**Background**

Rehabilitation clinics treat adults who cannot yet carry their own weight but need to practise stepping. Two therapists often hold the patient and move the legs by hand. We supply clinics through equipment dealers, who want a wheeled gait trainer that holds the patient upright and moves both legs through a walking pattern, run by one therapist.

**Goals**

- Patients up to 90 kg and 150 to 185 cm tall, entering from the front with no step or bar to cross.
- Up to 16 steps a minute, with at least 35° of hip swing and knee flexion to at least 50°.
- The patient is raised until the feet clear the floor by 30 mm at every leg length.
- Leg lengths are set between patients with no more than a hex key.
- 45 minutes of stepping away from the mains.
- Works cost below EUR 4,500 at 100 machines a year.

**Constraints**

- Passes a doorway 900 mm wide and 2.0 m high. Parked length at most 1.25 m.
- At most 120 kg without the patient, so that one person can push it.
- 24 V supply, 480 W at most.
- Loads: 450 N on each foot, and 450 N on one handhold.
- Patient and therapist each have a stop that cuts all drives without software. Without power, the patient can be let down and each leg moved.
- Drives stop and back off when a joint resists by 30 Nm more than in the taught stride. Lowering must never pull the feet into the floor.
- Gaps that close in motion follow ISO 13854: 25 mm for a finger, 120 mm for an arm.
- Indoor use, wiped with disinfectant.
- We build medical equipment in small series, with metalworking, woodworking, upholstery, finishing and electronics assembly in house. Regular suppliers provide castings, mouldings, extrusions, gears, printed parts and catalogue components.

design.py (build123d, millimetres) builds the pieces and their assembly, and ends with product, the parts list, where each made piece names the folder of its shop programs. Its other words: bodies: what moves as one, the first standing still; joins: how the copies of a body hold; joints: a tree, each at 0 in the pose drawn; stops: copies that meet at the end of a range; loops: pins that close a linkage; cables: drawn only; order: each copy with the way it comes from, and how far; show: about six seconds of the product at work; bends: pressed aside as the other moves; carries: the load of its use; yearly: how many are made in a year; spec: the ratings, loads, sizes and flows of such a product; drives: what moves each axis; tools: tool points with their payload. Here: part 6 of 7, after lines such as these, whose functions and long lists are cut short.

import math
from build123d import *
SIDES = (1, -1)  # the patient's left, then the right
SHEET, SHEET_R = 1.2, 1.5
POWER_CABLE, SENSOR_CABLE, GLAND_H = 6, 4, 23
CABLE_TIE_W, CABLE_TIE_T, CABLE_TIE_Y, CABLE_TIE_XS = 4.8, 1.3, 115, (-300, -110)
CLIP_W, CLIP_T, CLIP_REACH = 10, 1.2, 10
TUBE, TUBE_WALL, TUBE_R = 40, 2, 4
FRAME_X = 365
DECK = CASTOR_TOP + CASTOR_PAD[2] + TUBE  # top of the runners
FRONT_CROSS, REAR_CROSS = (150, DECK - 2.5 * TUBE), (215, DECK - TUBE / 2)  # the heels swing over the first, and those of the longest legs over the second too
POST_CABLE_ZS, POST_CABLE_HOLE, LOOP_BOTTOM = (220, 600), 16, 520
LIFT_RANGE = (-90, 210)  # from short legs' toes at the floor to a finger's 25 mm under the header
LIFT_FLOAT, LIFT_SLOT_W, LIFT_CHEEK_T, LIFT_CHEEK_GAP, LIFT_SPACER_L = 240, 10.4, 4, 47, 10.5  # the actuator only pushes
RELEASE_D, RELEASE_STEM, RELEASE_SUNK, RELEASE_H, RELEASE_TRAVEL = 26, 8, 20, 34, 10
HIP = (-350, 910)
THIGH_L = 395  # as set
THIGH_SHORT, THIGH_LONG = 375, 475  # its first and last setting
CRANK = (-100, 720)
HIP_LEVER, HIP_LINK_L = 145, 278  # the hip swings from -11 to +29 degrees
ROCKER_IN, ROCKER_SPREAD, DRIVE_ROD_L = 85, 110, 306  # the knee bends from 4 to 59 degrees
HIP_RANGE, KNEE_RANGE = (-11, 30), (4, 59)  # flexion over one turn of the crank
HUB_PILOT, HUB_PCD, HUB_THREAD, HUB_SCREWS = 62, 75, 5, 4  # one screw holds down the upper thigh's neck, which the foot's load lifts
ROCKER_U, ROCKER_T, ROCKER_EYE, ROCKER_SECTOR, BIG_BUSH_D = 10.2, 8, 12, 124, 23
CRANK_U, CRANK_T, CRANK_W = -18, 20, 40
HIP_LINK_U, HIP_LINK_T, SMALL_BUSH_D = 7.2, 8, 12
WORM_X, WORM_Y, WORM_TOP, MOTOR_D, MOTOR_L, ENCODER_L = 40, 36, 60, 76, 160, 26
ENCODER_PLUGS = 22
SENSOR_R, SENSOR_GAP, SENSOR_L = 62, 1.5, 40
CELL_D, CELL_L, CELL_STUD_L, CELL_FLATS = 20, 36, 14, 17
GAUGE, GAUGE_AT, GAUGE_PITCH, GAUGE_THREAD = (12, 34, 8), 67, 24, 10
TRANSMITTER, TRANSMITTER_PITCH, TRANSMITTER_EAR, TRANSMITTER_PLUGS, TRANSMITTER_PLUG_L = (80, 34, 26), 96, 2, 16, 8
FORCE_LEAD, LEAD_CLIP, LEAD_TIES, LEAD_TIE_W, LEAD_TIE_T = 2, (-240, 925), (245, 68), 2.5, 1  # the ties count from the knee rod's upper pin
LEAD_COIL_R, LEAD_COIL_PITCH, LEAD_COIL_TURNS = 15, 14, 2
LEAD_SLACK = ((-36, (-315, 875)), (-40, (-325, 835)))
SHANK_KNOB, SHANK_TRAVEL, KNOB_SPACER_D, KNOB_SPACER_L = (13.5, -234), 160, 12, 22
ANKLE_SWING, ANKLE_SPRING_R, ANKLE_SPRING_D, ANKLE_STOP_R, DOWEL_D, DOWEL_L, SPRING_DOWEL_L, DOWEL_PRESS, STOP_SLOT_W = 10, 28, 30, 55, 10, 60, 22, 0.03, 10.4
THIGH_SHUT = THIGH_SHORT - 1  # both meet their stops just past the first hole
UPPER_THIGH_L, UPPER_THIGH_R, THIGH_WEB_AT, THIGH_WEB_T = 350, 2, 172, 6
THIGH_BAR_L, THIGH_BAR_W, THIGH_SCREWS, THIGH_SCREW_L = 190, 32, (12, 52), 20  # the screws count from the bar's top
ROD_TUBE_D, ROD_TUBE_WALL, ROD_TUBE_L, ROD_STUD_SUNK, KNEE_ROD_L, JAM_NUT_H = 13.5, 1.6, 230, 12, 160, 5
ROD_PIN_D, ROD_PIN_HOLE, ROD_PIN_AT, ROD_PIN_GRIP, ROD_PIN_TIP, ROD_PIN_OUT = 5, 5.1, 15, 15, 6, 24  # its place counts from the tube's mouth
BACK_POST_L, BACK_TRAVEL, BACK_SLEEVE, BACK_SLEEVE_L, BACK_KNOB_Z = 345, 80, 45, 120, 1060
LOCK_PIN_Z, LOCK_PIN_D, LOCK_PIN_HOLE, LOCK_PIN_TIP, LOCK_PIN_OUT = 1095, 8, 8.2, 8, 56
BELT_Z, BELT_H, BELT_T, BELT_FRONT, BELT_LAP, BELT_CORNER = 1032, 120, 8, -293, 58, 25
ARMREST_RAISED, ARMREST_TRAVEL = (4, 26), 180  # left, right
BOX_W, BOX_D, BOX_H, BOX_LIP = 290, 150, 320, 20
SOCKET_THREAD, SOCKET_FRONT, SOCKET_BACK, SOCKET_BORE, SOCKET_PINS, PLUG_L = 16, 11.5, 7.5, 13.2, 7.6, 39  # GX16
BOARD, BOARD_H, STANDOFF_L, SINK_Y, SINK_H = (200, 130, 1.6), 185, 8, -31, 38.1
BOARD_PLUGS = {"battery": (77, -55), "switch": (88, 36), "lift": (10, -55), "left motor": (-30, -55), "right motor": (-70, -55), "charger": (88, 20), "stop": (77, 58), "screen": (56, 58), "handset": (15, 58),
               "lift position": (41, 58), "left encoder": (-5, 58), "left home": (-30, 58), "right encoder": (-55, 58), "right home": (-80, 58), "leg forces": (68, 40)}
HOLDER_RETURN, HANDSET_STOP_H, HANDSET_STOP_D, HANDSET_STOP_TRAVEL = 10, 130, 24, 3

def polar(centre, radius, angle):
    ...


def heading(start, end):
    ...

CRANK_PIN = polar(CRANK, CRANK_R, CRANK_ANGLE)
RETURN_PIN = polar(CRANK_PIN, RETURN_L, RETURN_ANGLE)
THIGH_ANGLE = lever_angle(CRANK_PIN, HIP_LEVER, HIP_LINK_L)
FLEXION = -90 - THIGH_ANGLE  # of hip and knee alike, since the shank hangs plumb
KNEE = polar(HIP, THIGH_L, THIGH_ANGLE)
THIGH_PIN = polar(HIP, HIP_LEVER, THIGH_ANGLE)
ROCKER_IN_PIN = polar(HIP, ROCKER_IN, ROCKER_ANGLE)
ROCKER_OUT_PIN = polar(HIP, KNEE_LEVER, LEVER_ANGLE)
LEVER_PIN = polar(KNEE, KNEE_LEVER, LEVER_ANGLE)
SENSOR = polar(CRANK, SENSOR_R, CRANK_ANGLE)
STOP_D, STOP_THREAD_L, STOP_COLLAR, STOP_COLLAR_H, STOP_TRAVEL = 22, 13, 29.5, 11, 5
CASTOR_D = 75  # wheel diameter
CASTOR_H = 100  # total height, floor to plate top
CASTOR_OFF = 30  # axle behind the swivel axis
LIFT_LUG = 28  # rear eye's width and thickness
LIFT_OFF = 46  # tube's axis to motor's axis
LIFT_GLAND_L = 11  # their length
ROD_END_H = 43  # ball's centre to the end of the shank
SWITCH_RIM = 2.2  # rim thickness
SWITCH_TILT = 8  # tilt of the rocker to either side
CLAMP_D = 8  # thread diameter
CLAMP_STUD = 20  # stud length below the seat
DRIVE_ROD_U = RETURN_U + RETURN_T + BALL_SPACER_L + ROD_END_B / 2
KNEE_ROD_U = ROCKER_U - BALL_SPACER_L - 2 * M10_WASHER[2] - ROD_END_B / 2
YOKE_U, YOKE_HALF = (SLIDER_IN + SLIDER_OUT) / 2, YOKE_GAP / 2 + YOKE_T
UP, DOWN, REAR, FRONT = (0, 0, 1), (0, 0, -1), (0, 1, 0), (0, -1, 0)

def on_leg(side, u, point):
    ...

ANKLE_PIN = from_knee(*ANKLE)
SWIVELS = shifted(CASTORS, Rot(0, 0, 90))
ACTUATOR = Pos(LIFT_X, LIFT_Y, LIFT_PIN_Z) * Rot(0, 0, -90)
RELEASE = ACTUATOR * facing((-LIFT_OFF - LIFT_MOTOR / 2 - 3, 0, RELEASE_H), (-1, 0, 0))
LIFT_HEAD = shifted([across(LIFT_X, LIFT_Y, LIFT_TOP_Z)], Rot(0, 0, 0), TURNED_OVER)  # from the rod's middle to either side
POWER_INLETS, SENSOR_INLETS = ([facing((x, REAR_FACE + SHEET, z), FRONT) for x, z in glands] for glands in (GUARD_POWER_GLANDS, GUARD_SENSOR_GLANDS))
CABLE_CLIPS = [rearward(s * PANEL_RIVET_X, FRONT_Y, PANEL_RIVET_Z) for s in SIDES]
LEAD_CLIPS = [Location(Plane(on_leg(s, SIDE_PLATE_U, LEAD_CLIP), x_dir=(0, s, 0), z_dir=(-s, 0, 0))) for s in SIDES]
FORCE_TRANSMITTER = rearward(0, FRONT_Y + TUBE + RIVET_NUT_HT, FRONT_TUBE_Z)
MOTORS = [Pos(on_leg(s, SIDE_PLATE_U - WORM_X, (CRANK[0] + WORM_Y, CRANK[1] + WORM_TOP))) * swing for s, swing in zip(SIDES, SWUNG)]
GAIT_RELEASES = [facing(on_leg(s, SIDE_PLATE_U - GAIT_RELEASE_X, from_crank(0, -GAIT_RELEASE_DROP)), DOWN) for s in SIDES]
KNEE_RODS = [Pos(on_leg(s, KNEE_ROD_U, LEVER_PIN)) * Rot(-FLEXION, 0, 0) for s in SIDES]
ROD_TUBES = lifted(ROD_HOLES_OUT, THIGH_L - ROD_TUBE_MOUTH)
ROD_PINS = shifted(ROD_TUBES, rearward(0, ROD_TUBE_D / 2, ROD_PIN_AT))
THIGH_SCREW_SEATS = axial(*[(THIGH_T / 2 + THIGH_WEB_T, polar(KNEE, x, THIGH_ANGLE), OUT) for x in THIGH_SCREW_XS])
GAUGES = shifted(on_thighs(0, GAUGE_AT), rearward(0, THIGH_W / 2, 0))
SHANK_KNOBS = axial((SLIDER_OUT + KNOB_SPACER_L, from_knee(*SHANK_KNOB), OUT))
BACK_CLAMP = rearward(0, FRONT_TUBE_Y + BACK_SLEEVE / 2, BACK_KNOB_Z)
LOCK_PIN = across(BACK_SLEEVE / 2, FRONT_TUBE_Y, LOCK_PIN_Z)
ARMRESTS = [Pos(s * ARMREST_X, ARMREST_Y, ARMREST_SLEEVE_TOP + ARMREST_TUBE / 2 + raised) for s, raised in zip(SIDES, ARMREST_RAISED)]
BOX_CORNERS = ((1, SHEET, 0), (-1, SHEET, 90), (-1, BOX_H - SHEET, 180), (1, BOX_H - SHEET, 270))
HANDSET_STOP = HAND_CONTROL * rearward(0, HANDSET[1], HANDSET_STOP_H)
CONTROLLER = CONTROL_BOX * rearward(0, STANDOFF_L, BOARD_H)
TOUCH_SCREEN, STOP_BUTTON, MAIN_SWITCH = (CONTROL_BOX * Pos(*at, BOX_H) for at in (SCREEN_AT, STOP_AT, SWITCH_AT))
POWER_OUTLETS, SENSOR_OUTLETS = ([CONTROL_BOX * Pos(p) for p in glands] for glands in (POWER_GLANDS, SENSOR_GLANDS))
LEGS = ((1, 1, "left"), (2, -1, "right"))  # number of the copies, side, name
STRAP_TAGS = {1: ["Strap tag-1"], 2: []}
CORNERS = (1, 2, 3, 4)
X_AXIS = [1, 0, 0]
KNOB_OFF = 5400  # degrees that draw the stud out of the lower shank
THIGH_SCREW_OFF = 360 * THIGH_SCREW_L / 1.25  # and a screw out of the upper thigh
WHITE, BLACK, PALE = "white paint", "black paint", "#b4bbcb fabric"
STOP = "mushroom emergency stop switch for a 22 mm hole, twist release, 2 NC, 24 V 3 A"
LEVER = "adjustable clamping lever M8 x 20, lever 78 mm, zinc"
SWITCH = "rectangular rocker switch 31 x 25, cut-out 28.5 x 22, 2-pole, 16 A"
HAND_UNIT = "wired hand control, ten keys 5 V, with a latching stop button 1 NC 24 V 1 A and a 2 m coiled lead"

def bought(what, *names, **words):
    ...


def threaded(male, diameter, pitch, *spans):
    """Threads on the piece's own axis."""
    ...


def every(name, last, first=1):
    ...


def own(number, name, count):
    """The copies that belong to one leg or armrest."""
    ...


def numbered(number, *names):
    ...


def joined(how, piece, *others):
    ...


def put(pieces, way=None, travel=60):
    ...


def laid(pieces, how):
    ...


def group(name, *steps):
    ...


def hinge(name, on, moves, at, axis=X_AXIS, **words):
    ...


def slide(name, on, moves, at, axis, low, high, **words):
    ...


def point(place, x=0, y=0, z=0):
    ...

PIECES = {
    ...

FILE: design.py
    **bought(LEVER, "Back lever stud", material="steel", finish="blackened steel", grams=33.5, threads=threaded(True, CLAMP_D, 1.25, (0, -CLAMP_STUD))),
    **bought(LEVER, "Back lever", material="zinc", finish=BLACK, grams=101),
    **bought("rubber handle grip for 20 mm tube, 128 long", "Grip", material="rubber", finish="black rubber", grams=60),
    **bought("Li-ion battery pack 24 V 20 Ah with BMS protection and thermistor, XT60", "Battery", material="ABS", finish="#2457a5 plastic", grams=2600),
    **bought("7 inch HMI touch screen 24 V 6 W, RS-485, snap-in", "Touch screen", material="ABS", finish="black plastic", grams=480),
    **bought(HAND_UNIT, "Handset", material="ABS", finish="light grey plastic", grams=130),
    **bought(HAND_UNIT, "Handset stop", material="PA6", finish="#c0281e plastic", grams=5),
    **bought(STOP, "Stop body", material="PA6", finish="#e0a010 plastic", grams=14, threads=threaded(True, STOP_D, 1.5, (-0.5, -STOP_THREAD_L))),
    **bought(STOP, "Stop head", material="PA6", finish="#c0281e plastic", grams=14),
    **bought(STOP, "Stop nut", material="PA6", finish="black plastic", grams=4, threads=threaded(False, STOP_D, 1.5, (-SHEET, -SHEET - 6))),
    **bought(STOP, "Stop contacts", material="PA6", finish="black plastic", grams=28),
    **bought(SWITCH, "Main switch", material="PA6", finish="black plastic", grams=10.9),
    **bought(SWITCH, "Switch rocker", material="PA6", finish="black plastic", grams=3.6),
    **bought("GX aviation connector, 16 mm panel socket, 6 pins, 125 V, 4 A", "Handset socket", material="zinc", finish="nickel", grams=11.7, threads=threaded(True, SOCKET_THREAD, 1, (0, SOCKET_FRONT))),
    **bought("GX aviation connector, 16 mm panel socket, 2 pins, 125 V, 7 A", "Charger socket", material="zinc", finish="nickel", grams=11.7, threads=threaded(True, SOCKET_THREAD, 1, (0, SOCKET_FRONT))),
    **bought("panel nut M16 x 1", "Socket nut", material="brass", finish="nickel", grams=2, threads=threaded(False, SOCKET_THREAD, 1, (0, 3))),
    **bought("GX aviation plug GX16-6, 6 contacts, 7 mm cable, 125 V, 4 A", "Handset plug", material="zinc", finish="nickel", grams=18, threads=threaded(False, SOCKET_THREAD, 1, (3.5, 12.1))),
    **bought("nylon cable gland M16 x 1.5 for a 6 mm cable", "Power gland", material="PA6", finish="black plastic", grams=5, threads=threaded(True, 16, 1.5, (0, -8))),
    **bought("gland lock nut M16 x 1.5, nylon", "Power gland nut", material="PA6", finish="black plastic", grams=1.2, threads=threaded(False, 16, 1.5, (0, 5))),
    **bought("nylon cable gland M12 x 1.5 for a 4 mm cable", "Signal gland", material="PA6", finish="black plastic", grams=3, threads=threaded(True, 12, 1.5, (0, -8))),
    **bought("gland lock nut M12 x 1.5, nylon", "Signal gland nut", material="PA6", finish="black plastic", grams=0.9, threads=threaded(False, 12, 1.5, (0, 5))),
    **bought("ISO7380 M3x6", "Board screw"),
    **bought("ISO7380 M4x6", "Battery screw", "Guard side screw"),
    **bought("ISO7380 M4x8", "Header side screw", "Floor screw", "Lid screw", "Guard front screw", "Lead clip screw"),
    **bought("ISO7380 M4x10", "Shield screw"),
    **bought("ISO7380 M4x16", "Strain sensor screw"),
    **bought("ISO7380 M5x25", "Hub screw"),
    **bought("ISO7380 M5x10", "Crank guard screw"),
    **bought("ISO7380 M5x16", "Header screw", "Cover screw", "Back screw", "Belt screw", "Stay screw"),
    **bought("ISO7380 M5x16", "Sole screw", "Beam screw", finish="zinc steel"),
    **bought("ISO7380 M5x35", "Arm pad screw"),
    **bought("ISO7380 M6x8", "Box screw"),
    **bought("ISO7380 M6x16", "Yoke screw", finish="zinc steel"),
    **bought("ISO7380 M6x16", "Cuff screw"),
    **bought("ISO7380 M6x20", "Bracket screw"),
    **bought("ISO7380 M8x12", "Castor screw"),
    **bought("ISO7380 M8x16", "Gearbox screw"),
    **bought("ISO7380 M8x20", "Thigh screw", finish="zinc steel"),
    **bought("ISO7380 M8x25", "Lever screw"),
    **bought("ISO7380 M8x70", "Arm bolt"),
    **bought("ISO7380 M10x30", "Rod screw"),
    **bought("ISO7380 M10x35", "Knee rod screw"),
    **bought("ISO7380 M10x40", "Rocker screw"),
    **bought("ISO4762 M5x12", "Armrest stop screw"),
    **bought("ISO4762 M6x35", "Pinch screw"),
    **bought("ISO4762 M6x45", "Support screw"),
    **bought("ISO10642 M5x12", "Rocker hub screw"),
    **bought("ISO10642 M5x25", "Shin screw", finish="zinc steel"),
    **bought("ISO10642 M6x16", "End screw"),
    **bought("ISO4035 M10", "Jam nut"),
    **bought("ISO4035 M8x1", "Sensor nut"),
    **bought("ISO7040 M5", "Shin nut"),
    **bought("ISO7040 M8", "Lift nut", "Arm nut"),
    **bought("ISO7089 M5", "Shin washer"),
    **bought("ISO7089 M8", "Lever washer"),
    **bought("ISO7089 M10", "Lift washer", "Rod washer"),
    **bought("CLINCH M4", "Header clinch nut", "Floor clinch nut", "Lid clinch nut", "Battery clinch nut", "Guard clinch nut"),
    **bought("CLINCH M5", "Belt nut"),
    **bought("STANDOFF M3x8", "Standoff"),
    **bought("RIVET 4x5", "Strap rivet", "Closing strap rivet"),
    **bought("RIVET 4x3.9", "Panel rivet"),
    **bought("RIVET 4x2.4", "Holder rivet"),
}


def leg_bodies(n, hand):
    washers, screws, ends, balls, nuts = (own(n, name, 4) for name in ("End washer", "End screw", "Rod end", "Rod end ball", "Jam nut"))
    small, spacers, pins = own(n, "Small bush", 3), own(n, "Ball spacer", 2), own(n, "Rod screw", 2)
    return {
        f"{hand} crank": [*numbered(n, "Output shaft", "Crank", "Crank key", "Crank pin", "Return crank"), *own(n, "Spring pin", 2), washers[2], screws[2], spacers[0], pins[0], balls[0]],
        f"{hand} hip link": [*numbered(n, "Hip link", "Crank bush"), small[0]],
        f"{hand} drive rod": [f"Drive rod-{n}", *ends[:2], *nuts[:2]],
        f"{hand} rocker": [*numbered(n, "Knee rocker", "Rocker hub", "Rocker spacer", "Rocker screw", "Bearing spacer", "Hip shim"), spacers[1], pins[1], *balls[1:3],
                           *own(n, "Rocker hub screw", 4), *own(n, "Big bush", 2), *own(n, "Hip bearing inner ring", 2), *own(n, "Rod washer", 2)],
        f"{hand} knee rod": [*numbered(n, "Knee rod tube", "Knee rod stud"), ends[2], nuts[2], *own(n, "Lead tie", 2)],
        f"{hand} knee rod pin": [f"Knee rod pin-{n}"],
        f"{hand} lower knee rod": [*numbered(n, "Knee rod", "Knee load cell"), ends[3], nuts[3]],
        f"{hand} thigh": [f"{hand.title()} upper thigh-1", *numbered(n, "Hip hub", "Hub circlip", "Shoulder screw", "Knee rod shield", "Hip strain sensor"), *own(n, "Hub screw", HUB_SCREWS),
                          *own(n, "Shield screw", 2), *own(n, "Strain sensor screw", 2), *own(n, "Hip bearing outer ring", 2)],
        **{f"{hand} thigh screw {k}": [screw] for k, screw in enumerate(own(n, "Thigh screw", 2), 1)},
        f"{hand} lower thigh": [*numbered(n, "Thigh bar", "Knee bush", "Thigh shell", "Thigh pad", "Upper thigh strap", "Upper closing strap", "Lower closing strap"), f"{hand.title()} lower thigh strap-1",
                                *own(n, "Thigh hook tape", 2), *own(n, "Closing strap rivet", 4), *own(n, "Knee shim", 2), *own(n, "Knee washer", 2), *own(n, "Cuff spacer", 2), *own(n, "Cuff screw", 2),
                                *own(n, "Strap rivet", 4), *own(n, "Strap patch", 2), *own(n, "Strap loop", 2), *STRAP_TAGS[n]],
        f"{hand} shank": [*numbered(n, "Shank bar", "Knee pin", "Knee lever", "Lever spacer", "Knee rod screw", "Shin shell", "Shin liner", "Shin strap", "Shin loop tape", "Shin hook tape"), washers[3], screws[3], balls[3],
                          f"{hand.title()} shin bracket-1", *own(n, "Lever screw", 2), *own(n, "Bracket screw", 2), *own(n, "Shin screw", 2), *own(n, "Shin washer", 2), *own(n, "Shin nut", 2)],
        f"{hand} shank knob": numbered(n, "Shank knob stud", "Shank knob", "Knob spacer"),
        f"{hand} lower shank": [f"{hand.title()} lower shank-1", *own(n, "Ankle dowel", 2), f"Centring dowel-{n}"],
        f"{hand} foot": [*numbered(n, "Ankle yoke", "Ankle spring", "Footplate", "Sole", "Insole", "Toe strap", "Instep strap", "Heel strap"), *small[1:], *own(n, "Yoke screw", 4),
                         *own(n, "Sole washer", 3), *own(n, "Sole screw", 3), *own(n, "Foot loop tape", 2), *own(n, "Foot hook tape", 2)],
        f"{hand} gait release": [f"Gait release-{n}"],
        f"{hand} armrest": [*numbered(n, "Armrest post", "Armrest tube", "Grip stub", "Grip", "Armrest rivet nut", "Armrest stop screw", "Arm board", "Arm foam", "Arm cover"),
                            *own(n, "Armrest plug", 2), *own(n, "Arm tee nut", 2), *own(n, "Arm pad screw", 2)],
    }


def leg_joins(n, hand):
    post = ("Post-1", "Cable post-1")[n - 1]
    small = own(n, "Small bush", 3)
    spring_pins, patches, loops, hooks, foot_loops, foot_hooks = (own(n, name, 2) for name in ("Spring pin", "Strap patch", "Strap loop", "Thigh hook tape", "Foot loop tape", "Foot hook tape"))
    return [
        *joined("weld", f"Runner-{n}", post, "Cross member-2", *numbered(n, "Drop tube", "Side rail", "Front hoop", "Rear hoop"), *own(n, "Castor pad", 2)),
        *joined("weld", post, "Top beam-1", "Push handle-1", *numbered(n, "Side rail", "Hand rail", "Rear hoop"), *own(n, "Support lug", 2)),
        *joined("weld", f"Side rail-{n}", *numbered(n, "Hand rail", "Front hoop")),
        *joined("weld", "Cross member-1", f"Drop tube-{n}"),
        *joined("weld", f"Cross member-{n}", "Cross tie-1", "Lift bearer-1"),
        *joined("press", f"Drop tube-{n}", f"Base plug-{n}"),
        *joined("press", f"Runner-{n}", *own(n, "Runner plug", 2)),
        *joined("clamp", f"Guide rod-{n}", *own(n, "Rod support", 2)),
        *joined("weld", "Carriage beam-1", *numbered(n, "Guide sleeve", "Side plate")),
        *joined("weld", "Front tube-1", f"Side plate-{n}"),
        *joined("weld", f"Outrigger-{n}", *numbered(n, "Guide sleeve", "Armrest sleeve")),
        *joined("weld", f"Armrest sleeve-{n}", f"Knob boss-{n}"),
        *joined("press", f"Crank-{n}", spring_pins[0]),
        *joined("press", f"Return crank-{n}", spring_pins[1]),
        *joined("press", f"Crank pin-{n}", *numbered(n, "Crank", "Return crank"), *spring_pins),
        *joined("press", f"Hip link-{n}", f"Crank bush-{n}", small[0]),
        *joined("press", f"Rocker hub-{n}", *own(n, "Big bush", 2), *own(n, "Hip bearing inner ring", 2)),
        *joined("press", f"Hip hub-{n}", *own(n, "Hip bearing outer ring", 2)),
        *joined("press", f"Thigh bar-{n}", f"Knee bush-{n}"),
        *joined("press", f"Knee lever-{n}", f"Knee pin-{n}"),
        *joined("sew", f"Upper thigh strap-{n}", patches[0], loops[0]),
        *joined("sew", f"{hand.title()} lower thigh strap-1", patches[1], loops[1]),
        *joined("sew", f"Upper closing strap-{n}", hooks[0], *STRAP_TAGS[n]),
        *joined("sew", f"Lower closing strap-{n}", hooks[1]),
        *joined("sew", f"Shin strap-{n}", *numbered(n, "Shin loop tape", "Shin hook tape")),
        *joined("sew", f"Toe strap-{n}", foot_loops[0], foot_hooks[0]),
        *joined("sew", f"Instep strap-{n}", foot_loops[1], foot_hooks[1]),
        *joined("press", f"{hand.title()} guard front-1", *own(n, "Guard clinch nut", 2)),
        *joined("weld", f"Knee rod tube-{n}", f"Knee rod stud-{n}"),
        *joined("tie", f"Knee rod tube-{n}", *own(n, "Lead tie", 2)),
        *joined("glue", f"Thigh shell-{n}", f"Thigh pad-{n}"),
        *joined("glue", f"Shin shell-{n}", f"Shin liner-{n}"),
        *joined("press", f"{hand.title()} lower shank-1", *own(n, "Ankle dowel", 2), f"Centring dowel-{n}"),
        *joined("press", f"Ankle yoke-{n}", *small[1:]),
        *joined("glue", f"Ankle yoke-{n}", f"Ankle spring-{n}"),
        *joined("glue", f"Sole-{n}", f"Insole-{n}"),
        *joined("press", f"Shoulder strap-{n}", f"Shoulder sleeve-{n}"),  # it clings, and is slid along by hand
        *joined("sew", f"Anchor strap-{n}", f"Buckle socket-{n}"),
        *joined("sew", f"Instep strap-{n}", f"Heel strap-{n}"),
        *joined("weld", f"Wing brace-{n}", "Back plate-1", "Back sleeve-1"),
        *joined("weld", f"Brace cap-{n}", "Back plate-1", f"Wing brace-{n}"),
        *joined("weld", f"Armrest tube-{n}", *numbered(n, "Armrest post", "Grip stub")),
        *joined("press", f"Grip stub-{n}", f"Grip-{n}"),
        *joined("press", f"Armrest post-{n}", *own(n, "Armrest plug", 2)),
        *joined("crimp", f"Armrest post-{n}", f"Armrest rivet nut-{n}"),
        *joined("press", f"Arm board-{n}", *own(n, "Arm tee nut", 2)),
        *joined("glue", f"Arm board-{n}", *numbered(n, "Arm foam", "Arm cover")),
    ]


def as_set(hand):
    """Screws and pin keep the lengths of thigh and knee rod while the leg moves."""
    return {f"{hand} thigh length": 0, f"{hand} knee rod length": 0}


def leg_joints(n, s, hand):
    raised, down_the_thigh, settings = ARMREST_RAISED[n - 1], (0, *polar((0, 0), 1, THIGH_ANGLE)), (THIGH_SHUT - THIGH_L, THIGH_LONG - THIGH_L)
    screws = {f"{hand} thigh screw {k}": seat for k, seat in enumerate(THIGH_SCREW_SEATS[2 * n - 2:2 * n], 1)}
    freed = {**dict.fromkeys(screws, THIGH_SCREW_OFF), f"{hand} knee rod pin": ROD_PIN_OUT, f"{hand} gait": 0, f"{hand} knee": 0}  # with the leg parked, bar and rod slide together
    return [
        hinge(f"{hand} gait", "carriage", f"{hand} crank", on_leg(s, CRANK_U, CRANK), after=as_set(hand)),
        hinge(f"{hand} hip", "carriage", f"{hand} thigh", on_leg(s, 0, HIP), range=[FLEXION - angle for angle in HIP_RANGE[::-1]]),
        *[{**hinge(name, f"{hand} lower thigh", name, point(seat), (s, 0, 0)), "type": "screw", "pitch": 1.25, "range": [0, THIGH_SCREW_OFF], "comes_out": True} for name, seat in screws.items()],
        slide(f"{hand} thigh length", f"{hand} thigh", f"{hand} lower thigh", on_leg(s, 0, polar(HIP, UPPER_THIGH_L, THIGH_ANGLE)), down_the_thigh, *settings, after=freed,
              holds_by=[f"Thigh screw-{2 * n}", f"{hand.title()} upper thigh-1"], comes_out=True),  # both screws clamp it, each through a hole of the row
        hinge(f"{hand} knee", f"{hand} lower thigh", f"{hand} shank", on_leg(s, 0, KNEE), range=[angle - FLEXION for angle in KNEE_RANGE]),
        hinge(f"{hand} hip link", f"{hand} crank", f"{hand} hip link", on_leg(s, HIP_LINK_U, CRANK_PIN)),
        hinge(f"{hand} drive rod", f"{hand} crank", f"{hand} drive rod", on_leg(s, DRIVE_ROD_U, RETURN_PIN)),
        hinge(f"{hand} rocker", "carriage", f"{hand} rocker", on_leg(s, ROCKER_U, HIP)),
        hinge(f"{hand} knee rod", f"{hand} rocker", f"{hand} knee rod", on_leg(s, KNEE_ROD_U, ROCKER_OUT_PIN)),
        slide(f"{hand} knee rod pin", f"{hand} knee rod", f"{hand} knee rod pin", point(ROD_PINS[n - 1]), (s, 0, 0), 0, ROD_PIN_OUT, comes_out=True),
        slide(f"{hand} knee rod length", f"{hand} knee rod", f"{hand} lower knee rod", point(ROD_TUBES[n - 1]), down_the_thigh, *settings, after=freed,
              holds_by=numbered(n, "Knee rod pin", "Knee rod"), comes_out=True),
        {**hinge(f"{hand} shank knob", f"{hand} shank", f"{hand} shank knob", point(SHANK_KNOBS[n - 1]), (s, 0, 0)), "type": "screw", "pitch": 1.25, "range": [0, KNOB_OFF], "comes_out": True},
        slide(f"{hand} shank length", f"{hand} shank", f"{hand} lower shank", on_leg(s, 0, KNEE), DOWN, 0, SHANK_TRAVEL, after={f"{hand} shank knob": KNOB_OFF},
              holds_by=[f"Knob spacer-{n}", f"{hand.title()} lower shank-1"], comes_out=True),  # the knob clamps it, and the stud passes through one of its holes
        slide(f"{hand} freewheel", "carriage", f"{hand} gait release", point(GAIT_RELEASES[n - 1]), DOWN, 0, RELEASE_TRAVEL, holds_by=[f"Gait release-{n}", f"{hand.title()} gearbox-1"]),
        slide(f"{hand} armrest height", "carriage", f"{hand} armrest", point(ARMRESTS[n - 1]), UP, -raised, ARMREST_TRAVEL - raised, holds_by=[f"Clamp knob stud-{n}", f"Armrest post-{n}"]),
    ]


def ankle_joint(n, s, hand):
    return hinge(f"{hand} ankle", f"{hand} lower shank", f"{hand} foot", on_leg(s, YOKE_U, ANKLE_PIN), range=[-ANKLE_SWING, ANKLE_SWING], holds_by=[f"Ankle spring-{n}", f"Centring dowel-{n}"])


def leg_loops(s, hand):
    pins = (("hip link", "thigh", HIP_LINK_U, THIGH_PIN), ("drive rod", "rocker", DRIVE_ROD_U, ROCKER_IN_PIN), ("lower knee rod", "shank", KNEE_ROD_U, LEVER_PIN))
    return [{"between": [f"{hand} {rod}", f"{hand} {link}"], "at": list(on_leg(s, u, pin)), "axis": X_AXIS} for rod, link, u, pin in pins]


def castor_joints(k):
    swivel = SWIVELS[k - 1]
    return [
        hinge(f"swivel {k}", "frame", f"castor {k}", point(swivel), UP),
        hinge(f"wheel {k}", f"castor {k}", f"wheel {k}", point(swivel, -CASTOR_OFF, 0, CASTOR_D / 2 - CASTOR_H)),
        hinge(f"brake {k}", f"castor {k}", f"pedal {k}", point(swivel, -CASTOR_OFF - 0.2 * CASTOR_D, 0, 0.99 * CASTOR_D - CASTOR_H + 6), range=[0, 15], holds_by=numbered(k, "Castor pedal", "Castor fork")),
    ]


def drive_steps(n, s, hand):
    outside, inside = (s, 0, 0), (-s, 0, 0)
    return [
        put(f"Guard stay-{n}", FRONT), put(f"Stay screw-{n}", inside), put(f"Lead clip-{n}", inside), put(f"Lead clip screw-{n}", inside),
        {"put": [f"{hand.title()} gearbox-1", *numbered(n, "Gait motor", "Motor encoder", "Output shaft", "Gait release")], "path": [[-40 * s, 0, 0], [0, 0, -370]]},
        put(own(n, "Gearbox screw", 4), outside),
        put(f"Home sensor-{n}", inside),
        put(f"Sensor nut-{n}", inside),
    ]


def strap_steps(n, s, hand):
    loops, patches, hooks = (own(n, name, 2) for name in ("Strap loop", "Strap patch", "Thigh hook tape"))
    straps, closings, rivets = (f"Upper thigh strap-{n}", f"{hand.title()} lower thigh strap-1"), numbered(n, "Upper closing strap", "Lower closing strap"), own(n, "Closing strap rivet", 4)
    front, rear = ((0, *polar((0, 0), way, THIGH_ANGLE - 90)) for way in SIDES)
    return [
        put(loops, front), laid(straps, "threaded"), put(own(n, "Strap rivet", 4), (s, 0, 0)),
        laid(closings, "threaded"), put(rivets[:2], rear), put(rivets[2:], (-s, 0, 0)), put(patches + STRAP_TAGS[n], front),
        *[put(hook, (0, *polar((0, 0), way, THIGH_ANGLE)), 90) for hook, way in zip(hooks, (-1, 1))],
    ]


def leg_steps(n, s, hand):
    outside, inside, up_the_thigh = (s, 0, 0), (-s, 0, 0), (0, *polar((0, 0), -1, THIGH_ANGLE))
    washers, screws, ends, balls, nuts = (own(n, name, 4) for name in ("End washer", "End screw", "Rod end", "Rod end ball", "Jam nut"))
    big, spacers, pins, spring_pins = (own(n, name, 2) for name in ("Big bush", "Ball spacer", "Rod screw", "Spring pin"))
    shims, knee_shims, knee_washers, rod_washers = (own(n, name, 2) for name in ("Rocker shim", "Knee shim", "Knee washer", "Rod washer"))
    small, thigh_rear, down_the_thigh = own(n, "Small bush", 3), (0, *polar((0, 0), 1, THIGH_ANGLE + 90)), (0, *polar((0, 0), 1, THIGH_ANGLE))
    rod_front, rod_rear = ((0, *polar((0, 0), way, heading(RETURN_PIN, ROCKER_IN_PIN))) for way in SIDES)
    bearings = list(zip(own(n, "Hip bearing inner ring", 2), own(n, "Hip bearing outer ring", 2)))
    return [
        put(f"Hip shaft-{n}", outside), put(washers[0], inside), put(screws[0], inside),
        group(f"{hand} lower thigh", put(f"Thigh bar-{n}"), put(f"Knee bush-{n}", outside), put(own(n, "Cuff spacer", 2), inside), put(f"Thigh shell-{n}", inside), put(own(n, "Cuff screw", 2), inside),
              *strap_steps(n, s, hand), put(f"Thigh pad-{n}", up_the_thigh, 220)),
        group(f"{hand} thigh", put(f"Hip hub-{n}"), put(f"Hub circlip-{n}", outside), put(bearings[0], inside), put(f"Bearing spacer-{n}", outside), put(bearings[1], outside),
              put(f"{hand.title()} upper thigh-1", outside), put(own(n, "Hub screw", HUB_SCREWS), outside),
              put(f"Hip strain sensor-{n}", thigh_rear), put(own(n, "Strain sensor screw", 2), thigh_rear), put(f"Knee rod shield-{n}", inside), put(own(n, "Shield screw", 2), inside),
              put(f"@{hand} lower thigh", down_the_thigh, THIGH_BAR_L + 30), put(own(n, "Thigh screw", 2), outside)),
        group(f"{hand} hip", put(f"Rocker hub-{n}"), put(f"Knee rocker-{n}", outside), put(own(n, "Rocker hub screw", 4), inside), put(f"@{hand} thigh", inside),
              put(big[0], inside), put(big[1], outside), put(f"Hip shim-{n}", inside)),
        put(shims[0], outside), put(f"@{hand} hip", outside), put(shims[1], outside),
        put(own(n, "Arm spacer", 2), outside), put(f"Outer arm-{n}", outside), put(own(n, "Arm bolt", 2), outside), put(own(n, "Arm nut", 2), inside, 20),
        put(washers[1], outside), put(screws[1], outside),
        group(f"{hand} hip link", put(f"Hip link-{n}"), put(f"Crank bush-{n}", inside)),
        group(f"{hand} crank", put(f"Crank-{n}"), put(f"Crank pin-{n}", outside), put(spring_pins[0], UP), put(f"@{hand} hip link", outside), put(f"Return crank-{n}", outside, 30), put(spring_pins[1], DOWN)),
        group(f"{hand} guard front", put(f"{hand.title()} guard front-1"), put(own(n, "Guard clinch nut", 2), inside, 20),
              put(f"@{hand} crank", (0, *polar((0, 0), 1, heading(THIGH_PIN, CRANK_PIN))), HIP_LINK_L + 30), put(small[0], inside)),
        put(f"Crank key-{n}", outside, 30), put(f"@{hand} guard front", outside, 40), put(washers[2], outside), put([screws[2], f"Shoulder screw-{n}", *own(n, "Guard front screw", 2)], outside),
        group(f"{hand} shank", put(f"Shank bar-{n}"), put(f"{hand.title()} shin bracket-1", outside), put(own(n, "Bracket screw", 2), outside),
              put(f"Shin strap-{n}", UP), put(f"Shin loop tape-{n}", UP, 90), put(f"Shin hook tape-{n}", UP, 90),
              put(f"Shin shell-{n}", UP, 120), put(own(n, "Shin screw", 2), REAR, 30), put(own(n, "Shin washer", 2), FRONT), put(own(n, "Shin nut", 2), FRONT), put(f"Shin liner-{n}", UP, 140)),
        group(f"{hand} knee lever", put(f"Knee lever-{n}"), put(f"Knee pin-{n}", outside)),
        put(knee_shims[0], outside), put(knee_washers[0], outside), put(knee_shims[1], inside, 20), put(knee_washers[1], inside, 20), put(f"@{hand} shank", DOWN, 100),
        put(f"@{hand} knee lever", outside), put(own(n, "Lever screw", 2), outside), put(washers[3], inside, 20), put(screws[3], inside, 30),
        group(f"{hand} drive rod", put(f"Drive rod-{n}"), put(nuts[1], rod_front), put([ends[1], balls[1]], rod_front)),
        put(f"@{hand} drive rod", rod_front, DRIVE_ROD_L), put(nuts[0], rod_rear, 20), put([ends[0], balls[0]], rod_rear, 30),
        put(spacers[0], UP, 30), put(f"Rocker spacer-{n}", FRONT, 40), put([pins[0], f"Rocker screw-{n}"], outside, 45),
        put(f"{hand.title()} crank guard-1", REAR, 230), put([f"Crank guard screw-{n}", *own(n, "Guard side screw", 2)], outside, 12),
        group(f"{hand} knee rod", put(f"Knee rod tube-{n}"), put(f"Knee rod stud-{n}", up_the_thigh), put(nuts[2], up_the_thigh), put([ends[2], balls[2]], up_the_thigh),
              put(f"Knee rod-{n}", down_the_thigh, KNEE_ROD_L), put(f"Knee rod pin-{n}", outside),
              put(nuts[3], down_the_thigh), put(f"Knee load cell-{n}", down_the_thigh), put([ends[3], balls[3]], down_the_thigh), laid(own(n, "Lead tie", 2), "tied")),
        put([spacers[1], f"Lever spacer-{n}"], inside, 20), *[put(washer, inside, 20) for washer in rod_washers],
        {"put": [f"@{hand} knee rod"], "path": [[-15 * s, 0, 0], [0, 30, 0], [-23 * s, 0, 0], [0, 0, -600]]}, put([pins[1], f"Knee rod screw-{n}"], inside, 40),
        group(f"{hand} foot", put(f"Footplate-{n}"), put(f"Ankle yoke-{n}", UP), put(own(n, "Yoke screw", 4), UP),
              put([small[1], f"Ankle spring-{n}"], outside, 15), put(small[2], inside, 15),
              put(f"Sole-{n}", UP), laid(numbered(n, "Toe strap", "Instep strap"), "threaded"), put(own(n, "Sole washer", 3), UP, 20), put(own(n, "Sole screw", 3), UP, 25),
              put(f"Insole-{n}", REAR, 230), put(f"Heel strap-{n}", UP, 130), put(own(n, "Foot loop tape", 2), FRONT, 40), put(own(n, "Foot hook tape", 2), FRONT, 40)),
        group(f"{hand} lower shank", put(f"{hand.title()} lower shank-1"), put(f"@{hand} foot", DOWN, 110), put([*own(n, "Ankle dowel", 2), f"Centring dowel-{n}"], outside, 70)),
        put(f"@{hand} lower shank", DOWN, 290), put(f"Knob spacer-{n}", outside), put(numbered(n, "Shank knob", "Shank knob stud"), outside),
    ]

def armrest_steps(n, hand):
    plugs = own(n, "Armrest plug", 2)
    return [
        group(f"{hand} arm pad", put(f"Arm board-{n}"), put(own(n, "Arm tee nut", 2), UP), put(f"Arm foam-{n}", UP), put(f"Arm cover-{n}", UP)),
        group(f"{hand} armrest", put(f"Armrest post-{n}"), put(f"Armrest tube-{n}", FRONT), put(f"Grip stub-{n}", UP), put(f"Grip-{n}", UP, 140), put(plugs[0], UP), put(plugs[1], DOWN),
              put(f"@{hand} arm pad", UP), put(own(n, "Arm pad screw", 2), DOWN)),
        put(f"@{hand} armrest", UP, 330), put(f"Armrest rivet nut-{n}", REAR), put(f"Armrest stop screw-{n}", REAR), put(numbered(n, "Clamp knob", "Clamp knob stud"), REAR, 30),
    ]


ORDER = [
    put("Runner-1"), put("Cross member-2", UP), put("Runner-2", UP), put(every("Drop tube", 2) + ["Cross tie-1", "Lift bearer-1"], DOWN), put("Cross member-1", DOWN),
    put(["Post-1", "Cable post-1", "Lift foot-1"], UP), put("Top beam-1", UP),
    put(every("Rear hoop", 2) + every("Front hoop", 2), UP), put(every("Side rail", 2), FRONT), put(every("Hand rail", 2), UP), put(["Push handle-1", *every("Box arm", 2)], REAR),
    put(every("Castor pad", 4), DOWN), put(every("Support lug", 4), FRONT),
    put(every("Base plug", 2), DOWN), put(every("Base plug", 6, 3)[::2], FRONT), put(every("Base plug", 6, 3)[1::2], REAR),
    put(every("Runner plug", 4)[::2], FRONT), put(every("Runner plug", 4)[1::2] + every("Post grommet", 2) + every("Header rivet nut", 4), REAR), put(every("Header rivet nut", 7, 5), UP),
    *[put(numbered(k, "Castor plate", "Castor fork", "Castor wheel", "Castor pedal"), DOWN) for k in CORNERS],
    *[{"put": [screw for k in CORNERS for screw in own(2 * k - 2 + n, "Castor screw", 2)], "path": [[0, 0, -14], [15 * s, 0, 0], [0, 0, -100]]} for n, s, _ in LEGS],
    group("carriage", put("Carriage beam-1"), put("Guide sleeve-1", (1, 0, 0)), put("Guide sleeve-2", (-1, 0, 0)), put(every("Side plate", 2), FRONT), put("Front tube-1", FRONT), put("Back post-1", UP), put(every("Lift lug", 2), REAR),
          put(every("Outrigger", 2), FRONT), put(every("Armrest sleeve", 2), FRONT), put(every("Knob boss", 2), REAR),
          put(every("Ball bush", 4)[::2], DOWN, 80), put(every("Sleeve circlip", 4)[::2], DOWN), put(every("Ball bush", 4)[1::2], UP, 80), put(every("Sleeve circlip", 4)[1::2], UP),
          put(every("Cover rivet nut", 4), REAR), put(every("Cover rivet nut", 6, 5), UP), put(every("Cover rivet nut", 8, 7), FRONT), put(every("Beam washer", 2), FRONT), put(every("Beam screw", 2), FRONT),
          put(every("Cover rivet nut", 10, 9), REAR), put("Force transmitter-1", REAR), put(every("Cover screw", 8, 7), REAR),
          *[step for leg in LEGS for step in drive_steps(*leg)],
          group("front panel", put("Front panel-1"), put(every("Floor clinch nut", 2), UP), put(every("Cable clip", 2), REAR), put(every("Panel rivet", 2), FRONT)),
          put("@front panel", FRONT, 260), put(every("Cover screw", 6, 5), UP),
          *[step for leg in LEGS for step in leg_steps(*leg)],
          put(every("Guide rod", 2), UP, 560), put(every("Rod support", 4)[::2], DOWN), put(every("Rod support", 4)[1::2], UP), put(every("Pinch screw", 4), FRONT)),
    {"put": ["@carriage"], "path": [[0, 0, 5], [0, -760, 0]]}, put(every("Support washer", 8), UP), put(every("Support screw", 8), UP),
    group("rear guard", put("Rear guard-1"), put(every("Power gland", 5, 4) + every("Signal gland", 11, 7), REAR), put(every("Power gland nut", 5, 4) + every("Signal gland nut", 11, 7), FRONT)),
    put("@rear guard", DOWN, 340), put(every("Cover screw", 4), REAR, 20), put(every("Floor screw", 2), DOWN),
    {"put": numbered(1, "Lift housing", "Lift motor", "Lift rod", "Lift release"), "path": [[0, 50, 0], [0, 0, 50], [0, 200, 0]]},
    put(every("Lift spacer", 2), REAR), *[put(washer, (1, 0, 0), 20) for washer in every("Lift washer", 2)],
    put("Lift foot pin-1", (1, 0, 0)), put("Lift head pin-1", (1, 0, 0), 80), put("Lift washer-3", (-1, 0, 0), 20), put(every("Lift nut", 2), (-1, 0, 0), 20), laid(every("Cable tie", 3), "tied"),
    group("header back", put("Header back-1"), put(every("Header clinch nut", 2), (-1, 0, 0)), put(every("Header clinch nut", 4, 3), (1, 0, 0))),
    put("@header back", REAR), put(every("Header screw", 4), REAR), put("Header-1", FRONT, 100), put(every("Header screw", 7, 5), UP),
    put(every("Header side screw", 2), (1, 0, 0)), put(every("Header side screw", 4, 3), (-1, 0, 0)),
    group("back pad", put("Back board-1"), put(every("Back tee nut", 8), FRONT), put("Back foam-1", FRONT), put("Back cover-1", FRONT, 80)),
    *[group(f"{hand} shoulder strap", put(numbered(n, "Buckle socket", "Buckle plug")), laid(numbered(n, "Shoulder strap", "Anchor strap"), "threaded"),
            {"put": [f"Shoulder sleeve-{n}"], "along": f"Shoulder strap-{n}"}) for n, _, hand in LEGS],
    group("inner flap", put("Inner belt flap-1"), put("Belt patch-1", FRONT)), group("outer flap", put("Outer belt flap-1"), put("Hook tape-1", REAR)),
    group("back", put("Back plate-1"), put("Back sleeve-1", REAR), put(every("Wing brace", 2), REAR), *[put(f"Brace cap-{n}", (s, 0, 0)) for n, s, _ in LEGS],
          *[put(own(n, "Belt nut", 2), (-s, 0, 0)) for n, s, _ in LEGS], put("@back pad", FRONT, 100), put(every("Back screw", 4), REAR),
          *[put(f"@{hand} shoulder strap", (s, 0, 0), 95) for _, s, hand in LEGS], put(every("Harness washer", 4), REAR), put(every("Back screw", 8, 5), REAR),
          put("@inner flap", FRONT, 80), put("@outer flap", FRONT, 80),
          *[put(own(n, name, count), (s, 0, 0)) for n, s, _ in LEGS for name, count in (("Belt sleeve", 2), ("Belt strip", 1), ("Belt screw", 2))]),
    put("@back", UP, 340), put("Lock pin-1", (1, 0, 0)), put("Clamp plate-1", UP, 180), put("Lever washer-1", REAR), put(numbered(1, "Back lever", "Back lever stud"), REAR, 30), put("Back post plug-1", UP),
    *[step for n, _, hand in LEGS for step in armrest_steps(n, hand)],
    group("control box", put("Control box-1"), put(every("Standoff", 6), FRONT),
          *[{"put": [f"Box angle-{k}"], "path": [[-30 * s, 0, 30 if z < BOX_H / 2 else -30], [0, 200, 0]]} for k, (s, z, _) in enumerate(BOX_CORNERS, 1)],
          *[{"put": own(n, "Lid clinch nut", 2), "path": [[0, -10, 0], [-30 * s, 0, 0], [0, 60, 0]]} for n, s, _ in LEGS],
          put(every("Power gland", 3) + every("Signal gland", 6), DOWN), put(every("Power gland nut", 3) + every("Signal gland nut", 6), UP),
          put(["Handset socket-1", "Charger socket-1"], (-1, 0, 0)), put(every("Socket nut", 2), (1, 0, 0))),
    put("@control box", REAR), put(every("Box screw", 4), REAR), put("Controller board-1", REAR, 180), put(every("Board screw", 6), REAR),
    put("Touch screen-1", UP), put(numbered(1, "Main switch", "Switch rocker"), UP), put(numbered(1, "Stop body", "Stop head"), UP, 30), put("Stop nut-1", DOWN), put("Stop contacts-1", DOWN),
    group("battery", put("Battery strap-1"), put(every("Battery clinch nut", 2), UP, 130), put("Battery-1", DOWN, 130)), put("@battery", REAR, 100), put(every("Battery screw", 2), DOWN),
    group("lid", put("Box lid-1"), put("Handset holder-1", REAR), put(every("Holder rivet", 2), REAR)),
    put("@lid", REAR), put(every("Lid screw", 4), REAR), put(["Handset-1", "Handset stop-1"], UP, 100), put("Handset plug-1", (1, 0, 0)),
]


def via(body, at, way=None):
    return [body, list(at), *([list(way)] if way else [])]


def cable(diameter, *points):
    return {"d": diameter, "finish": "black rubber", "through": list(points)}


def from_board(plug, aside=0, above=0):
    x, y = BOARD_PLUGS[plug]
    return via("frame", point(CONTROLLER, x + aside, y + above, BOARD[2]), REAR)


def out_of_box(plug, outlet):
    x, y = BOARD_PLUGS[plug]
    over_the_sinks = [via("frame", point(CONTROLLER, x, SINK_Y + j * 20, SINK_H + 12), DOWN) for j in SIDES if y > SINK_Y]
    return [from_board(plug), *over_the_sinks, via("frame", point(outlet, z=20), DOWN), via("frame", point(outlet, z=-GLAND_H - 10), DOWN)]


def to_carriage(plug, outlet, inlet, sag):
    """Hangs in a loop that takes the whole lift, gripped by a gland at each end."""
    start, end = point(outlet), point(inlet, z=-GLAND_H - 5)
    return [*out_of_box(plug, outlet), via("frame", ((start[0] + end[0]) / 2, start[1] + 30, LOOP_BOTTOM - sag)), via("carriage", end, FRONT), via("carriage", point(inlet, z=15), FRONT)]


def leg_cables(n, s, hand):
    sockets = [point(MOTORS[n - 1], -MOTOR_D / 2 - 8, j * s * ENCODER_PLUGS / 2, MOTOR_L + ENCODER_L / 2) for j in SIDES]
    return [
        cable(POWER_CABLE, *to_carriage(f"{hand} motor", POWER_OUTLETS[n], POWER_INLETS[n - 1], 10 * s), via("carriage", sockets[0], (s, 0, 0))),
        cable(SENSOR_CABLE, *to_carriage(f"{hand} encoder", SENSOR_OUTLETS[2 * n - 2], SENSOR_INLETS[2 * n - 2], 12 * s + 6), via("carriage", sockets[1], (s, 0, 0))),
        cable(SENSOR_CABLE, *to_carriage(f"{hand} home", SENSOR_OUTLETS[2 * n - 1], SENSOR_INLETS[2 * n - 1], 12 * s - 6),
              via("carriage", (40 * s, CRANK[0], CRANK[1] + 40)), via("carriage", point(CABLE_CLIPS[n - 1], 0, CLIP_REACH, SENSOR_CABLE / 2 + 0.2 + CLIP_T), (s, 0, 0)), via("carriage", on_leg(s, CRANK_U - SENSOR_GAP - SENSOR_L, SENSOR), (s, 0, 0))),
    ]


def force_leads(n, s, hand):
    """Each hangs slack below the hip, passes the clip on the arm and runs over the front tube to the transmitter."""
    rod, gauge, clip, inward = KNEE_RODS[n - 1], GAUGES[n - 1], LEAD_CLIPS[n - 1], (-s, 0, 0)
    beside, up_the_rod, cell = -s * (ROD_TUBE_D / 2 + FORCE_LEAD / 2 + 0.2), (0, *polar((0, 0), -1, THIGH_ANGLE)), ROD_END_H + CELL_L / 2
    coil = [point(rod, *polar((0, 0), -s * LEAD_COIL_R, s * angle), cell + LEAD_COIL_PITCH * angle / 360) for angle in range(60, 360 * LEAD_COIL_TURNS, 60)]  # loose turns give the slack for the longest thigh
    knee = [via(f"{hand} lower knee rod", point(rod, -s * CELL_D / 2, 0, cell), inward), *[via(f"{hand} lower knee rod", at) for at in coil],
            *[via(f"{hand} knee rod", point(rod, beside, 0, THIGH_L - tie), up_the_rod) for tie in LEAD_TIES]]
    hip = [via(f"{hand} thigh", point(gauge, s * GAUGE[0] / 2, 0, GAUGE[2] / 2), inward)]
    leads = []
    for start, slack, j, plug in zip((knee, hip), LEAD_SLACK, SIDES, (1, 2)):
        x, y, z = point(clip, 0, CLIP_REACH + j * FORCE_LEAD / 2, SENSOR_CABLE / 2 + 0.2 + CLIP_T)
        way = [(on_leg(s, *slack),), ((x, y - CLIP_W, z), REAR), ((x, y + CLIP_W, z), REAR), ((s * (45 + 15 * plug), CRANK[0], z - 25),),
               (point(FORCE_TRANSMITTER, -s * plug * TRANSMITTER_PLUGS, 0, TRANSMITTER[2] + TRANSMITTER_PLUG_L), FRONT)]
        leads.append(cable(FORCE_LEAD, *start, *[via("carriage", *step) for step in way]))
    return leads


def lift_cable(diameter, plug, outlet, aside, gland):
    """Down the right post, then tied along the runner and the rear cross member, well below the heels' swing."""
    x, y, z = aside - FRAME_X, REAR_CROSS[0] - aside, DECK + diameter / 2 + 0.3
    low, high = POST_CABLE_ZS
    end = point(ACTUATOR, -LIFT_OFF, gland, LIFT_LUG / 2 + 4 - LIFT_GLAND_L)
    way = [((x, TUBE, high), FRONT), ((x, TUBE / 2 - 6, high), FRONT), ((x, -10, high - 24), DOWN), ((x, -10, low + 24), DOWN), ((x, TUBE / 2 - 6, low), REAR), ((x, TUBE / 2 + 6, low), REAR),
           ((x, CABLE_TIE_Y - 5, z), REAR), ((x, y - 30, z), REAR), ((x + 30, y, z), X_AXIS), ((end[0] - 25, y, z), X_AXIS), ((end[0], y - 25, z), FRONT), ((end[0], end[1] + 25, end[2] - 25), FRONT), (end, UP)]
    return cable(diameter, *out_of_box(plug, outlet), *[via("frame", *step) for step in way])


product = {
    "name": "Lower limb rehabilitation gait trainer",
    "yearly": 100,
    "pieces": PIECES,
    "bodies": {
        "frame": ["Runner-1"],
        "lift rod": ["Lift rod-1", "Lift head pin-1", "Lift nut-2", *every("Lift spacer", 2), *every("Lift washer", 3, 2)],
        "carriage": [
            *numbered(1, "Carriage beam", "Front tube", "Back post", "Back post plug", "Front panel", "Rear guard", "Left crank guard", "Right crank guard", "Left guard front", "Right guard front", "Left gearbox", "Right gearbox", "Force transmitter"),
            *[copy for name in ("Guide sleeve", "Side plate", "Outrigger", "Armrest sleeve", "Knob boss", "Clamp knob", "Clamp knob stud", "Floor clinch nut", "Floor screw", "Gait motor", "Motor encoder",
                                "Home sensor", "Sensor nut", "Hip shaft", "Outer arm", "Lift lug", "Beam washer", "Beam screw", "Cable clip", "Panel rivet", "Guard stay", "Stay screw", "Crank guard screw", "Lead clip", "Lead clip screw") for copy in every(name, 2)],
            *[copy for name in ("Ball bush", "Sleeve circlip", "Arm spacer", "Arm bolt", "Arm nut", "Rocker shim", "Guard front screw", "Guard clinch nut", "Guard side screw") for copy in every(name, 4)],
            *every("Power gland", 5, 4), *every("Power gland nut", 5, 4), *every("Signal gland", 11, 7), *every("Signal gland nut", 11, 7),
            *every("Cover rivet nut", 10), *every("Cover screw", 8), *every("Gearbox screw", 8), *[copy for n in (1, 2) for name in ("End washer", "End screw") for copy in own(n, name, 4)[:2]],
        ],
        "back": [*numbered(1, "Back sleeve", "Back plate", "Clamp plate", "Lever washer", "Back lever", "Back lever stud", "Back board", "Back foam", "Back cover", "Outer belt flap", "Inner belt flap", "Hook tape", "Belt patch"),
                 *[copy for name in ("Shoulder strap", "Shoulder sleeve", "Anchor strap", "Buckle socket", "Buckle plug", "Belt strip", "Wing brace", "Brace cap") for copy in every(name, 2)],
                 *every("Back tee nut", 8), *every("Back screw", 8), *every("Harness washer", 4), *every("Belt screw", 4), *every("Belt sleeve", 4), *every("Belt nut", 4)],
        "lock pin": ["Lock pin-1"],
        **{body: pieces for n, _, hand in LEGS for body, pieces in leg_bodies(n, hand).items()},
        **{f"{body} {k}": [f"Castor {piece}-{k}"] for k in CORNERS for body, piece in (("castor", "fork"), ("wheel", "wheel"), ("pedal", "pedal"))},
        "stop head": ["Stop head-1"],
        "handset stop": ["Handset stop-1"],
        "lift release": ["Lift release-1"],
        "switch rocker": ["Switch rocker-1"],
    },
    "joins": [  # the screws of cranks, links, legs and castors are also set with thread locker
        *[join for n, _, hand in LEGS for join in leg_joins(n, hand)],
        *joined("weld", "Cable post-1", *every("Box arm", 2)),
        ["Lift foot-1", "Lift bearer-1", "weld"], *joined("weld", "Carriage beam-1", *every("Lift lug", 2)), ["Back post-1", "Front tube-1", "weld"], ["Back sleeve-1", "Back plate-1", "weld"],
        *joined("press", "Cross tie-1", *every("Base plug", 4, 3)), *joined("press", "Lift bearer-1", *every("Base plug", 6, 5)),
        ["Cable tie-1", "Runner-2", "tie"], *joined("tie", "Cross member-2", *every("Cable tie", 3, 2)),
        *joined("crimp", "Post-1", *every("Header rivet nut", 2)), *joined("crimp", "Cable post-1", *every("Header rivet nut", 4, 3)), *joined("crimp", "Top beam-1", *every("Header rivet nut", 7, 5)),
        *joined("crimp", "Carriage beam-1", *every("Cover rivet nut", 4), *every("Cover rivet nut", 8, 7)), *joined("crimp", "Front tube-1", *every("Cover rivet nut", 6, 5), *every("Cover rivet nut", 10, 9)),
        *joined("press", "Header back-1", *every("Header clinch nut", 4)), *joined("press", "Front panel-1", *every("Floor clinch nut", 2)),
        *joined("press", "Control box-1", *every("Lid clinch nut", 4), *every("Standoff", 6)),
        *joined("weld", "Control box-1", *every("Box angle", 4)), *joined("press", "Battery strap-1", *every("Battery clinch nut", 2)),
        *joined("snap", "Control box-1", "Touch screen-1", "Main switch-1"),
        *joined("press", "Back board-1", *every("Back tee nut", 8)), *joined("glue", "Back board-1", "Back foam-1", "Back cover-1"),  # the covers' hems are stapled too
        ["Hook tape-1", "Outer belt flap-1", "sew"], ["Belt patch-1", "Inner belt flap-1", "sew"],
        *joined("press", "Back plate-1", *every("Belt nut", 4)), ["Back post plug-1", "Back post-1", "press"], ["Handset-1", "Handset holder-1", "rests"],
    ],
    "joints": [
        slide("lift", "frame", "lift rod", point(LIFT_HEAD[0]), UP, *LIFT_RANGE),  # ends at the actuator's switches
        slide("lift float", "lift rod", "carriage", point(LIFT_HEAD[0]), UP, 0, LIFT_FLOAT, after={"lift": LIFT_RANGE[0]}),  # the carriage stays behind where long legs reach the floor sooner
        slide("emergency lowering", "frame", "lift release", point(RELEASE), REAR, 0, RELEASE_TRAVEL, holds_by=["Lift release-1", "Lift housing-1"]),
        *[joint for leg in LEGS for joint in leg_joints(*leg)],
        slide("back lock", "back", "lock pin", point(LOCK_PIN), X_AXIS, 0, LOCK_PIN_OUT, comes_out=True),
        slide("back height", "carriage", "back", point(BACK_CLAMP), UP, 0, BACK_TRAVEL, after={"back lock": LOCK_PIN_OUT}, holds_by=["Clamp plate-1", "Back post-1"]),
        *[joint for k in CORNERS for joint in castor_joints(k)],
        slide("emergency stop", "frame", "stop head", point(STOP_BUTTON), DOWN, 0, STOP_TRAVEL, holds_by=["Stop head-1", "Stop body-1"]),
        slide("patient's stop", "frame", "handset stop", point(HANDSET_STOP), FRONT, 0, HANDSET_STOP_TRAVEL, holds_by=["Handset stop-1", "Handset-1"]),
        hinge("main switch", "frame", "switch rocker", point(MAIN_SWITCH, z=SWITCH_RIM / 2), REAR, range=[0, 2 * SWITCH_TILT], holds_by=["Switch rocker-1", "Main switch-1"]),
        *[ankle_joint(*leg) for leg in LEGS],
    ],
    "loops": [loop for _, s, hand in LEGS for loop in leg_loops(s, hand)],  # the rod ends are ball joints that work in one plane
    "stops": [
        *[{"joint": "lift float", "at": at, "between": ["Lift lug-1", "Lift head pin-1"]} for at in (0, LIFT_FLOAT)],
        *[{"joint": f"{hand} shank length", "at": 0, "between": [f"{hand.title()} lower shank-1", f"Shank bar-{n}"]} for n, _, hand in LEGS],
        *[{"joint": f"{hand} thigh length", "at": THIGH_SHUT - THIGH_L, "between": [f"Thigh bar-{n}", f"{hand.title()} upper thigh-1"]} for n, _, hand in LEGS],
        *[{"joint": f"{hand} knee rod length", "at": THIGH_SHUT - THIGH_L, "between": [f"Jam nut-{4 * n}", f"Knee rod tube-{n}"]} for n, _, hand in LEGS],
        *[{"joint": f"{hand} knee rod pin", "at": 0, "between": numbered(n, "Knee rod pin", "Knee rod tube")} for n, _, hand in LEGS],
        {"joint": "back lock", "at": 0, "between": ["Lock pin-1", "Back sleeve-1"]},
        *[{"joint": f"{hand} ankle", "at": j * ANKLE_SWING, "between": [f"Ankle yoke-{n}", f"Ankle dowel-{2 * n}"]} for n, _, hand in LEGS for j in SIDES],
        *[{"joint": f"{hand} armrest height", "at": at - ARMREST_RAISED[n - 1], "between": numbered(n, piece, "Armrest sleeve")} for n, _, hand in LEGS for at, piece in ((0, "Armrest tube"), (ARMREST_TRAVEL, "Armrest stop screw"))],
        *[{"joint": "back height", "at": at, "between": ["Back lever stud-1", "Back post-1"]} for at in (0, BACK_TRAVEL)],
    ],
    "bends": [[f"Ankle spring-{n}", f"Centring dowel-{n}"] for n in (1, 2)],
    "drives": [  # none has a brake of its own: screw and worms lock themselves
        {"joint": "lift", "by": ["Lift housing-1", "Lift rod-1"], "rated": 6000, "peak": 6000, "speed": 5, "brake": True},
        *[{"joint": f"{hand} gait", "by": [f"{hand.title()} gearbox-1", f"Output shaft-{n}"], "rated": 101, "peak": 137, "speed": 50, "brake": True} for n, _, hand in LEGS],  # 16 steps a minute
    ],
    "tools": [{"on": "Back plate-1", "at": [0, HIP[0], BELT_Z], "payload_kg": 90}],
    "carries": [{"on": ["Back plate-1"], "newtons": 900}, {"on": every("Footplate", 2), "newtons": 900}],  # the patient hangs in the belt, or stands
